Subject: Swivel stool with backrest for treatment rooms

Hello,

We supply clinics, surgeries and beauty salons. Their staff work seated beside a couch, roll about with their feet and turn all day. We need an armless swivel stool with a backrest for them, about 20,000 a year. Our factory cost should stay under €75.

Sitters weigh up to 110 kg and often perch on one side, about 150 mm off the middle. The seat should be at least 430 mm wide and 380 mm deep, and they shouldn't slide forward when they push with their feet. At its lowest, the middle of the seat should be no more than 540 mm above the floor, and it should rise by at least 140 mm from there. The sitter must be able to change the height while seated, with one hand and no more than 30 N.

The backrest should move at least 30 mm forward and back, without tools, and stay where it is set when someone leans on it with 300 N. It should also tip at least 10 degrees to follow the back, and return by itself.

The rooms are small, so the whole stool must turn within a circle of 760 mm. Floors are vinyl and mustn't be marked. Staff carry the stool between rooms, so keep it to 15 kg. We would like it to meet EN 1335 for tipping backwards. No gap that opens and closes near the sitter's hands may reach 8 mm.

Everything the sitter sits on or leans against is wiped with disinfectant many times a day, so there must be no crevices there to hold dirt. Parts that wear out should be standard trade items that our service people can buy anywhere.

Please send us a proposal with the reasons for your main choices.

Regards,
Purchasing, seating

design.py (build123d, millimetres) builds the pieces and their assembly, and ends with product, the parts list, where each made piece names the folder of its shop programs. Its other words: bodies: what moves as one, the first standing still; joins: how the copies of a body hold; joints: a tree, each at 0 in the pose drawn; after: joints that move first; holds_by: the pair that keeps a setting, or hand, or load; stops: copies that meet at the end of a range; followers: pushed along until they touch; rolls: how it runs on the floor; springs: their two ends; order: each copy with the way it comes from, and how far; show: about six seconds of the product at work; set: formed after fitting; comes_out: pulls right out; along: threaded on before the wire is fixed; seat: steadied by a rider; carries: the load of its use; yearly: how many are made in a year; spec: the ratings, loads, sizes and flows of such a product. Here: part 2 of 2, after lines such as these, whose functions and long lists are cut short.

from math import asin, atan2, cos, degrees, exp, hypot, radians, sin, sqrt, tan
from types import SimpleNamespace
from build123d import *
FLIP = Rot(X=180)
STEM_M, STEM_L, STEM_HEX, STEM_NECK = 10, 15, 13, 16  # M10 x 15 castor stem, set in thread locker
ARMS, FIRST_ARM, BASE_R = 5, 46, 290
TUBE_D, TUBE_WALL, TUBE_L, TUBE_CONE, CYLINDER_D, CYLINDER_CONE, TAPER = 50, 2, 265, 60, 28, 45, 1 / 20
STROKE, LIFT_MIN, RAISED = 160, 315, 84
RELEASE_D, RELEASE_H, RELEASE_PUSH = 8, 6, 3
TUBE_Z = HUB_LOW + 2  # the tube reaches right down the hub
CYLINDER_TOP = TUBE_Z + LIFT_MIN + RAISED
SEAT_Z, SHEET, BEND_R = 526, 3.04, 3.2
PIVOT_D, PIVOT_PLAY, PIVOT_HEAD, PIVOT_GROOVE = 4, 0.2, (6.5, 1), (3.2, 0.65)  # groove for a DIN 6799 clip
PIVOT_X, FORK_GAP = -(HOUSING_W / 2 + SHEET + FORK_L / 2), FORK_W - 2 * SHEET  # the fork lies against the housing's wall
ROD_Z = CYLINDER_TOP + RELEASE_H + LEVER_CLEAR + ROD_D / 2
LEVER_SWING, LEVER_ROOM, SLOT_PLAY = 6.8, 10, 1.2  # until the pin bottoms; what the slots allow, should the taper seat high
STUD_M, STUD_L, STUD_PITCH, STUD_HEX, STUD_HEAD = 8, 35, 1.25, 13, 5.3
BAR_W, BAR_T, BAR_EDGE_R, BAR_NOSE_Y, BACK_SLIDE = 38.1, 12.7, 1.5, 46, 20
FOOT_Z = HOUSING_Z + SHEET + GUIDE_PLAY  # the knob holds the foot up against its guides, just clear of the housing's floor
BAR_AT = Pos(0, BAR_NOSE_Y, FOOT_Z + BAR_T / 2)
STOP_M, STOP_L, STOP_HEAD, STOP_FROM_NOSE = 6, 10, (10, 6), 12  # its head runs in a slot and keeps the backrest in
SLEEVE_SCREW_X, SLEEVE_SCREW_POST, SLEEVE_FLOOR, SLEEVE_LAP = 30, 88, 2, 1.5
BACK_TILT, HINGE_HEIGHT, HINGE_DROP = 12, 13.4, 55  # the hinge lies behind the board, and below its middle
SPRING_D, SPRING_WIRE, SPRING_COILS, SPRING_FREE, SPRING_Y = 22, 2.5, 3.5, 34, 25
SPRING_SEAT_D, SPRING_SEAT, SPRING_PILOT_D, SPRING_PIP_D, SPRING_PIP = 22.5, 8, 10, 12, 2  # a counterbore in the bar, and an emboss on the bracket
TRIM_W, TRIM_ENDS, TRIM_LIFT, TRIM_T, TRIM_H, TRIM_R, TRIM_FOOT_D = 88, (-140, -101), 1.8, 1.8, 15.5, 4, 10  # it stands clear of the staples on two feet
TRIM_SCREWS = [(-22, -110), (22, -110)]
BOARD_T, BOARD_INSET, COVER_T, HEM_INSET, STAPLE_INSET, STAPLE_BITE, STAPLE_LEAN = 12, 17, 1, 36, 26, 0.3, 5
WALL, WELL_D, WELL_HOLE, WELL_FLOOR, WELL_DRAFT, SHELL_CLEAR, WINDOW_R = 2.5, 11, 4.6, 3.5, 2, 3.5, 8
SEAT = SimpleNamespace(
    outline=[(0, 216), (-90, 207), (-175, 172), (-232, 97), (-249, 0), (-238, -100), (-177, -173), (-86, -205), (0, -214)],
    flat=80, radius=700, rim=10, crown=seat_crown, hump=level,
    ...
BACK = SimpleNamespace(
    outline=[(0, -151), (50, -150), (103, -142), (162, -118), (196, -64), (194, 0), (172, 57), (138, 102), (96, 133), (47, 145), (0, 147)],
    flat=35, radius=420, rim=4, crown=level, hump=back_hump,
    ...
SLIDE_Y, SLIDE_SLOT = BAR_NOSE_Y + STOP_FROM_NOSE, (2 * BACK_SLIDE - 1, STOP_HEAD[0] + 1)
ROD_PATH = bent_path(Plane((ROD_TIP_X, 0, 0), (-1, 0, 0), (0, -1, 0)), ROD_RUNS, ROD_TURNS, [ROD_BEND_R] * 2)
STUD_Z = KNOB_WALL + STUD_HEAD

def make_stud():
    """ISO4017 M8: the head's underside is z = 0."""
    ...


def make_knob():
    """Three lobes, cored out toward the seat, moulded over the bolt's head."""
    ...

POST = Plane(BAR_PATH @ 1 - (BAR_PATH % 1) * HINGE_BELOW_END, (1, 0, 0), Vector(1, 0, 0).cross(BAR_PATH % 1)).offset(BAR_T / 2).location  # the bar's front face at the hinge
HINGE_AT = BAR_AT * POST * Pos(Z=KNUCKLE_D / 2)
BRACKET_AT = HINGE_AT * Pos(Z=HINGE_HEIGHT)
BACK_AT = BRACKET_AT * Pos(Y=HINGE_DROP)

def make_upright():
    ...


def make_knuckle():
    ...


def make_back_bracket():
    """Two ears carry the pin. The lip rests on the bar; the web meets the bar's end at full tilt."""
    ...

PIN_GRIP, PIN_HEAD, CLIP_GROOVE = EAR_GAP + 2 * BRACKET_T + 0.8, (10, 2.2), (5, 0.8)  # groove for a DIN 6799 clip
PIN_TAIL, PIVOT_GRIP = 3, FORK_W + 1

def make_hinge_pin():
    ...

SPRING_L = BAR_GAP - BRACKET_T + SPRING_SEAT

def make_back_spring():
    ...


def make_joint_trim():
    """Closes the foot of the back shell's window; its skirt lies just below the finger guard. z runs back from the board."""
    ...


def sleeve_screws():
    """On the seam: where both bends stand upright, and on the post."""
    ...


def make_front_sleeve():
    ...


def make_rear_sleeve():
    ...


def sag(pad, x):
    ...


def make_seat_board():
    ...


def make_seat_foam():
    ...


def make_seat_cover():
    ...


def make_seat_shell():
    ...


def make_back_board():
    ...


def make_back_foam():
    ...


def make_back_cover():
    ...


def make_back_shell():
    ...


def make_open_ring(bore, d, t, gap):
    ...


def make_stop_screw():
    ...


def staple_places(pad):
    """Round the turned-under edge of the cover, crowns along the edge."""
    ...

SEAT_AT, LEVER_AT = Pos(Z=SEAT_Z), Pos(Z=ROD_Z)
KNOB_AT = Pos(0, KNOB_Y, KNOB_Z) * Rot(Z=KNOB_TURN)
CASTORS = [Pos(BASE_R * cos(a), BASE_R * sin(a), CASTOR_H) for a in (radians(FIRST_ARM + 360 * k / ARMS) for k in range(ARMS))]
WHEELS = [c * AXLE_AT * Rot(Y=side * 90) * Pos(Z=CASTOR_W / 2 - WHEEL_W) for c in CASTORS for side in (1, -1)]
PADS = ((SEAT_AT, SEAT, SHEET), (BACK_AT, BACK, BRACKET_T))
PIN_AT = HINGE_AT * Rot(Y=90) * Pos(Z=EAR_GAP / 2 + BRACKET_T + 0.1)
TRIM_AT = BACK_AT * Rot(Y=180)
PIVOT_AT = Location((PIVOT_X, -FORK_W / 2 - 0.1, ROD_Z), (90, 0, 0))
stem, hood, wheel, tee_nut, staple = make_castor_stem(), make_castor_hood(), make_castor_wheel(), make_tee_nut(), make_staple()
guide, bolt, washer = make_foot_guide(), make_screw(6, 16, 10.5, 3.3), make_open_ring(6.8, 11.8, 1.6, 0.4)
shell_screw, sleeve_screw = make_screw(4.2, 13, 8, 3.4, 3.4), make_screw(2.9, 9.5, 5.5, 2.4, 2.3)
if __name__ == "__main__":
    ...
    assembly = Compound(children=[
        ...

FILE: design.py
        PIVOT_AT * Pos(Z=-PIVOT_GRIP - 0.62) * make_open_ring(PIVOT_GROOVE[0], 7, 0.6, 2.7),  # Lever clip-1
        KNOB_AT * make_knob(),  # Knob-1
        KNOB_AT * Pos(Z=STUD_Z) * FLIP * make_stud(),  # Knob bolt-1
        SEAT_AT * make_seat_board(),  # Seat board-1
        SEAT_AT * make_seat_foam(),  # Seat foam-1
        SEAT_AT * make_seat_cover(),  # Seat cover-1
        SEAT_AT * make_seat_shell(),  # Seat shell-1
        BAR_AT * make_upright(),  # Upright-1

        Pos(0, SLIDE_Y, FOOT_Z) * FLIP * make_stop_screw(),  # Stop screw-1
        BAR_AT * make_front_sleeve(),  # Front sleeve-1
        BAR_AT * make_rear_sleeve(),  # Rear sleeve-1
        *[BAR_AT * at * Pos(Z=SLEEVE_FLOOR) * sleeve_screw for at in sleeve_screws()],  # Sleeve screw
        HINGE_AT * Rot(Y=90) * make_knuckle(),  # Knuckle-1
        PIN_AT * make_hinge_pin(),  # Hinge pin-1
        PIN_AT * Pos(Z=-PIN_GRIP - 0.75) * make_open_ring(CLIP_GROOVE[0], 11, 0.7, 4.1),  # Hinge clip-1
        BAR_AT * POST * Pos(0, SPRING_Y, -SPRING_SEAT) * make_back_spring(),  # Back spring-1
        BRACKET_AT * FLIP * Rot(Z=180) * make_back_bracket(),  # Back bracket-1
        BACK_AT * make_back_board(),  # Back board-1
        BACK_AT * make_back_foam(),  # Back foam-1
        BACK_AT * make_back_cover(),  # Back cover-1
        BACK_AT * make_back_shell(),  # Back shell-1
        TRIM_AT * make_joint_trim(),  # Joint trim-1
        *[TRIM_AT * Pos(x, y, TRIM_LIFT + TRIM_T) * shell_screw for x, y in TRIM_SCREWS],  # Trim screw
        *[at * Pos(x, y, BOARD_T) * tee_nut for at, pad, _ in PADS for x, y in pad.bolts],  # Tee nut
        *[at * Pos(x, y, -t) * FLIP * washer for at, pad, t in PADS for x, y in pad.bolts],  # Washer
        *[at * Pos(x, y, -t - 1.6) * FLIP * bolt for at, pad, t in PADS for x, y in pad.bolts],  # Board screw
        *[at * Pos(x, y, sag(pad, x) - WELL_FLOOR) * FLIP * shell_screw for at, pad, _ in PADS for x, y in pad.wells],  # Shell screw
        *[at * place * staple for at, pad, _ in PADS for place in staple_places(pad)],  # Staple
    ])


def copies(name, first, last):
    return [f"{name}-{k}" for k in range(first, last + 1)]


def made(folder, material, finish):
    return {"folder": folder, "material": material, "finish": finish}


def pad_steps(name, n, staples, out):
    """Upholstering pad number n; out is the way that its cushion faces."""
    back, four = -out, (4 * n - 3, 4 * n)
    return [{"put": [f"{name} board-1"]}, {"put": copies("Tee nut", *four), "from": out, "travel": 20}, {"put": [f"{name} foam-1"], "from": out, "travel": 70},
            {"put": [f"{name} cover-1"], "from": out, "travel": 90},
            {"put": copies("Staple", *staples), "from": back, "travel": 20}]


def shell_steps(name, n, out):
    return [{"put": [f"{name} shell-1"], "from": out, "travel": 80}, {"put": copies("Shell screw", 4 * n - 3, 4 * n), "from": out, "travel": 50}]


X, Y, Z, FACING, POST_FACE = Vector(1, 0, 0), Vector(0, 1, 0), Vector(0, 0, 1), Plane(BACK_AT).z_dir, Plane(POST).z_dir
GREY, WHITE, BLACK = "#585b62 plastic", "#e4e3e1 leather", "black paint"
CASTOR, GAS_LIFT = "twin-wheel castor 55, M10 x 15, soft tread, 60 kg", "chromed chair gas lift 50/28 with a 53 mm collar, stroke 160, 315 to 475 long, class 4, 150 kg"
SEAT_STAPLES, BACK_STAPLES = (1, SEAT.staples), (SEAT.staples + 1, SEAT.staples + BACK.staples)
WELDED = ["Socket-1", "Housing-1", "Bridge-1", "Foot guide-1", "Foot guide-2", "Clamp nut-1", "Seat plate-1"]


def pad_copies(name, n, staples):
    return [f"{name} {piece}-1" for piece in ("board", "foam", "cover", "shell")] + copies("Staple", *staples) + [
        copy for piece in ("Tee nut", "Washer", "Board screw", "Shell screw") for copy in copies(piece, 4 * n - 3, 4 * n)]


product = {
    "name": "Swivel stool with backrest",
    "yearly": 20000,
    "pieces": {
        "Base": made("base", "aluminium A380", "polished aluminium"),
        "Socket": made("socket", "mild steel S235", BLACK),
        "Housing": made("housing", "structural steel S355", BLACK),
        "Bridge": made("bridge", "structural steel S355", BLACK),
        "Foot guide": made("foot_guide", "structural steel S355", BLACK),
        "Clamp nut": made("clamp_nut", "structural steel S355", BLACK),
        "Seat plate": made("seat_plate", "structural steel S355", BLACK),
        "Lever": made("lever", "structural steel S355", BLACK),
        "Paddle": made("paddle", "PA6-GF30", GREY),
        "Knob": made("knob", "PA6-GF30", GREY),
        "Seat board": made("seat_board", "plywood", "plywood"),
        "Seat foam": made("seat_foam", "foam", "#e8dca8 foam"),
        "Seat cover": {**made("seat_cover", "PVC", WHITE), "set": True},  # soft PVC leathercloth on a knitted backing
        "Seat shell": made("seat_shell", "PP", GREY),
        "Upright": made("upright", "structural steel S355", BLACK),
        "Knuckle": made("knuckle", "mild steel S235", BLACK),
        "Front sleeve": made("front_sleeve", "PP", GREY),
        "Rear sleeve": made("rear_sleeve", "PP", GREY),
        "Hinge pin": made("hinge_pin", "cold-heading steel C10C", "zinc steel"),
        "Back spring": made("back_spring", "spring steel", "blackened steel"),
        "Back bracket": made("back_bracket", "structural steel S355", "zinc steel"),
        "Back board": made("back_board", "plywood", "plywood"),
        "Back foam": made("back_foam", "foam", "#e8dca8 foam"),
        "Back cover": {**made("back_cover", "PVC", WHITE), "set": True},  # soft PVC leathercloth on a knitted backing
        "Back shell": made("back_shell", "PP", GREY),
        "Joint trim": made("joint_trim", "PP", GREY),
        "Castor stem": {"bought": CASTOR, "material": "zinc steel", "finish": "zinc steel", "grams": 30,
                        "threads": [{"male": True, "d": STEM_M, "pitch": 1.5, "from": [0, 0, 0], "to": [0, 0, STEM_L]}]},
        "Castor hood": {"bought": CASTOR, "material": "pa6", "finish": "#858488 plastic", "grams": 32},
        "Castor wheel": {"bought": CASTOR, "material": "pa6", "finish": "#737278 plastic", "grams": 20},  # a nylon core in a polyurethane tread
        "Gas lift tube": {"bought": GAS_LIFT, "material": "mild steel", "finish": "chrome", "grams": 816},
        "Gas lift guide": {"bought": GAS_LIFT, "material": "pom", "finish": "#2a2b2e plastic", "grams": 65},
        "Gas lift cylinder": {"bought": GAS_LIFT, "material": "mild steel", "finish": "chrome", "grams": 534},
        "Gas lift pin": {"bought": GAS_LIFT, "material": "zinc steel", "finish": "zinc steel", "grams": 5},
        "Lever pin": {"bought": "headed pin 4 x 22 with a groove for an E-clip, zinc-plated", "material": "mild steel", "finish": "zinc steel", "grams": 2.4},
        "Lever clip": {"bought": "DIN6799 3.2"},
        "Knob bolt": {"bought": f"ISO4017 M{STUD_M}x{STUD_L}"},
        "Stop screw": {"bought": f"ISO4762 M{STOP_M}x{STOP_L}"},
        "Hinge clip": {"bought": "DIN6799 5"},
        "Tee nut": {"bought": "tee nut M6 x 12, four prongs, steel", "material": "mild steel", "finish": "zinc steel", "grams": 4.4,
                    "threads": [{"male": False, "d": 6, "pitch": 1, "from": [0, 0, -10.7], "to": [0, 0, 1.3]}]},
        "Washer": {"bought": "spring lock washer M6, DIN 127 B, 6.1 x 11.8 x 1.6", "material": "zinc steel", "finish": "zinc steel", "grams": 0.9},
        "Board screw": {"bought": "ISO7380 M6x16"},
        "Shell screw": {"bought": "TAPPING 4.2x13"},
        "Trim screw": {"bought": "TAPPING 4.2x13"},
        "Sleeve screw": {"bought": "TAPPING 2.9x9.5"},
        "Staple": {"bought": "staple 80/10, crown 12.8 x leg 10, upholstery", "material": "zinc steel", "finish": "zinc steel", "grams": 0.15},
    },
    "bodies": {
        "base": ["Base-1"],
        "seat": ["Gas lift cylinder-1", *WELDED, "Lever pin-1", "Lever clip-1", *pad_copies("Seat", 1, SEAT_STAPLES)],
        "lever": ["Lever-1", "Paddle-1"],
        "valve": ["Gas lift pin-1"],
        "upright": ["Upright-1", "Stop screw-1", "Knuckle-1", "Front sleeve-1", "Rear sleeve-1", *copies("Sleeve screw", 1, 6), "Back spring-1"],
        "knob": ["Knob-1", "Knob bolt-1"],
        "back": ["Back bracket-1", "Hinge pin-1", "Hinge clip-1", "Joint trim-1", *copies("Trim screw", 1, 2), *pad_copies("Back", 2, BACK_STAPLES)],
        **{f"castor {k}": [f"Castor hood-{k}"] for k in range(1, ARMS + 1)},
        **{f"wheel {k}": [f"Castor wheel-{k}"] for k in range(1, 2 * ARMS + 1)},
    },
    "joins": [
        ["Gas lift tube-1", "Base-1", "press"], ["Gas lift cylinder-1", "Socket-1", "press"],  # self-locking tapers, which sink until they grip
        ["Socket-1", "Housing-1", "weld"], ["Socket-1", "Bridge-1", "weld"], ["Bridge-1", "Housing-1", "weld"],  # MIG fillet welds
        ["Seat plate-1", "Housing-1", "weld"], ["Foot guide-1", "Housing-1", "weld"], ["Foot guide-2", "Housing-1", "weld"], ["Knuckle-1", "Upright-1", "weld"],
        ["Clamp nut-1", "Housing-1", "weld"],  # MIG fillet weld, leg 3, all round
        ["Paddle-1", "Lever-1", "overmould"], ["Knob-1", "Knob bolt-1", "overmould"],
        *[[f"{name} foam-1", f"{name} {piece}-1", "glue"] for name in ("Seat", "Back") for piece in ("board", "cover")],
    ],

    "joints": [
        {"name": "column", "type": "turn-slide", "on": "base", "moves": "seat", "at": [0, 0, TUBE_Z + TUBE_L], "axis": Z, "range": {"slide": [-RAISED, STROKE - RAISED]},
         "after": {"lever": LEVER_SWING}, "holds_by": ["Gas lift cylinder-1", "Gas lift tube-1"]},  # the gas lift locks only the height; the seat swivels at any time
        {"name": "lever", "type": "hinge", "on": "seat", "moves": "lever", "at": [PIVOT_X, 0, ROD_Z], "axis": Y, "range": [0, LEVER_SWING], "holds_by": "hand"},
        {"name": "valve", "type": "slide", "on": "seat", "moves": "valve", "at": [0, 0, CYLINDER_TOP], "axis": Z, "range": [-RELEASE_PUSH, 0]},
        {"name": "depth", "type": "slide", "on": "seat", "moves": "upright", "at": BAR_AT.position, "axis": Y, "range": [-BACK_SLIDE, BACK_SLIDE], "after": {"knob": 360},
         "holds_by": ["Knob bolt-1", "Upright-1"]},
        {"name": "knob", "type": "screw", "on": "seat", "moves": "knob", "at": KNOB_AT.position, "axis": -Z, "pitch": STUD_PITCH, "range": [0, 10 * 360], "comes_out": True},
        {"name": "tilt", "type": "hinge", "on": "upright", "moves": "back", "at": HINGE_AT.position, "axis": -X, "range": [0, BACK_TILT]},
        *[{"name": f"castor {k}", "type": "hinge", "on": "base", "moves": f"castor {k}", "at": at.position, "axis": Z} for k, at in enumerate(CASTORS, 1)],
        *[{"name": f"wheel {k}", "type": "hinge", "on": f"castor {(k + 1) // 2}", "moves": f"wheel {k}", "at": at.position, "axis": X} for k, at in enumerate(WHEELS, 1)],
    ],
    "stops": [
        {"joint": "lever", "at": 0, "between": ["Lever-1", "Housing-1"]}, {"joint": "lever", "at": LEVER_SWING, "between": ["Lever-1", "Gas lift pin-1"]},
        *[{"joint": "depth", "at": at, "between": ["Stop screw-1", "Housing-1"]} for at in (-BACK_SLIDE, BACK_SLIDE)],
        *[{"joint": "tilt", "at": at, "between": ["Back bracket-1", "Upright-1"]} for at in (0, BACK_TILT)],
    ],
    "followers": [{"joint": "valve", "between": ["Gas lift pin-1", "Lever-1"], "toward": 1}],
    "springs": [{"copy": "Back spring-1", "from": ["upright", (BAR_AT * POST * Pos(0, SPRING_Y, -SPRING_SEAT)).position],
                 "to": ["back", (BAR_AT * POST * Pos(0, SPRING_Y, SPRING_L - SPRING_SEAT)).position]}],
    "rolls": {"along": -Y, "wheels": [[f"wheel {k}", f"Castor wheel-{k}"] for k in range(1, 2 * ARMS + 1)]},
    "order": [
        {"group": "lever", "steps": [{"put": ["Lever-1"]}, {"put": ["Paddle-1"], "from": ROD_PATH % 1, "travel": 50}]},  # the paddle is moulded on
        {"group": "mechanism", "steps": [
            {"put": ["Housing-1"]}, {"put": ["Clamp nut-1"], "from": -Z, "travel": 20}, {"put": ["Socket-1"], "from": -Z, "travel": 40},
            {"put": ["Bridge-1"], "from": Z, "travel": 35}, {"put": copies("Foot guide", 1, 2), "from": Z, "travel": 55}, {"put": ["Seat plate-1"], "from": Z, "travel": 25},
            {"put": ["@lever"], "from": -X, "travel": 95}, {"put": ["Lever pin-1"], "from": -Y, "travel": 25}, {"put": ["Lever clip-1"], "from": -X, "travel": 20}]},
        {"group": "back pad", "steps": [
            *pad_steps("Back", 2, BACK_STAPLES, FACING), {"put": ["Back bracket-1"], "from": -FACING, "travel": 30},
            {"put": copies("Washer", 5, 8), "from": -FACING, "travel": 30}, {"put": copies("Board screw", 5, 8), "from": -FACING, "travel": 40},
            {"put": ["Joint trim-1"], "from": -FACING, "travel": 30}, {"put": copies("Trim screw", 1, 2), "from": -FACING, "travel": 30}]},
        {"group": "backrest", "steps": [
            {"put": ["Upright-1"]}, {"put": ["Knuckle-1"], "from": POST_FACE, "travel": 20}, {"put": ["Front sleeve-1"], "from": -Y, "travel": 30},
            {"put": ["Back spring-1"], "from": POST_FACE, "travel": 30}, {"put": ["@back pad"], "from": FACING, "travel": 60},
            {"put": ["Hinge pin-1"], "from": X, "travel": 70}, {"put": ["Hinge clip-1"], "from": -POST_FACE, "travel": 20},
            {"put": ["Rear sleeve-1"], "from": Y, "travel": 40}, {"put": copies("Sleeve screw", 1, 6), "from": Y, "travel": 25}, *shell_steps("Back", 2, -FACING)]},
        {"group": "clamp", "steps": [{"put": ["Knob bolt-1"]}, {"put": ["Knob-1"], "from": -Z, "travel": 60}]},  # the knob is moulded on
        {"group": "seat", "steps": [
            *pad_steps("Seat", 1, SEAT_STAPLES, Z), *shell_steps("Seat", 1, -Z), {"put": ["@mechanism"], "from": -Z, "travel": 60},
            {"put": copies("Washer", 1, 4), "from": -Z, "travel": 40}, {"put": copies("Board screw", 1, 4), "from": -Z, "travel": 50},
            {"put": ["@backrest"], "from": Y, "travel": 170}, {"put": ["Stop screw-1"], "from": -Z, "travel": 20}, {"put": ["@clamp"], "from": -Z, "travel": 30}]},
        {"put": ["Base-1"]},
        *[{"put": [f"Castor stem-{k}", f"Castor hood-{k}", *copies("Castor wheel", 2 * k - 1, 2 * k)], "from": -Z, "travel": 25} for k in range(1, ARMS + 1)],
        {"put": [f"Gas lift {part}-1" for part in ("tube", "guide", "cylinder", "pin")], "from": Z, "travel": 80},
        {"put": ["@seat"], "from": Z, "travel": 60},
    ],
    "show": [
        {"move": {"lever": LEVER_SWING}, "seconds": 0.4}, {"move": {"column.slide": STROKE - RAISED}, "seconds": 0.8}, {"move": {"column.slide": -RAISED}, "seconds": 1},
        {"move": {"column.slide": 0}, "seconds": 0.6}, {"move": {"lever": 0}, "seconds": 0.3}, {"move": {"tilt": BACK_TILT}, "seconds": 0.5},
        {"move": {"tilt": 0}, "seconds": 0.4}, {"move": {"column.turn": 360}, "seconds": 2}, {"move": {"roll": -200}, "seconds": 1},
    ],
    "carries": [{"on": ["Seat cover-1"], "newtons": 1200}],
    "seat": "Seat cover-1",
    "spec": {
        "size": [595, 630, 1010], "grams": 10000,
        "work": [{"drive": "lever", "by": "finger", "out": "valve", "travel": RELEASE_PUSH, "newtons": 80}],
        "loads": [{"on": "Back cover-1", "newtons": 300, "way": -FACING, "at": (BACK_AT * Pos(Z=BACK.cushion[-1][1])).position},
                  {"on": "Seat cover-1", "newtons": 1100, "way": -Z, "at": [150, 0, SEAT_Z + 47]}, {"joint": "lever", "newtons": 100}],
    },
}
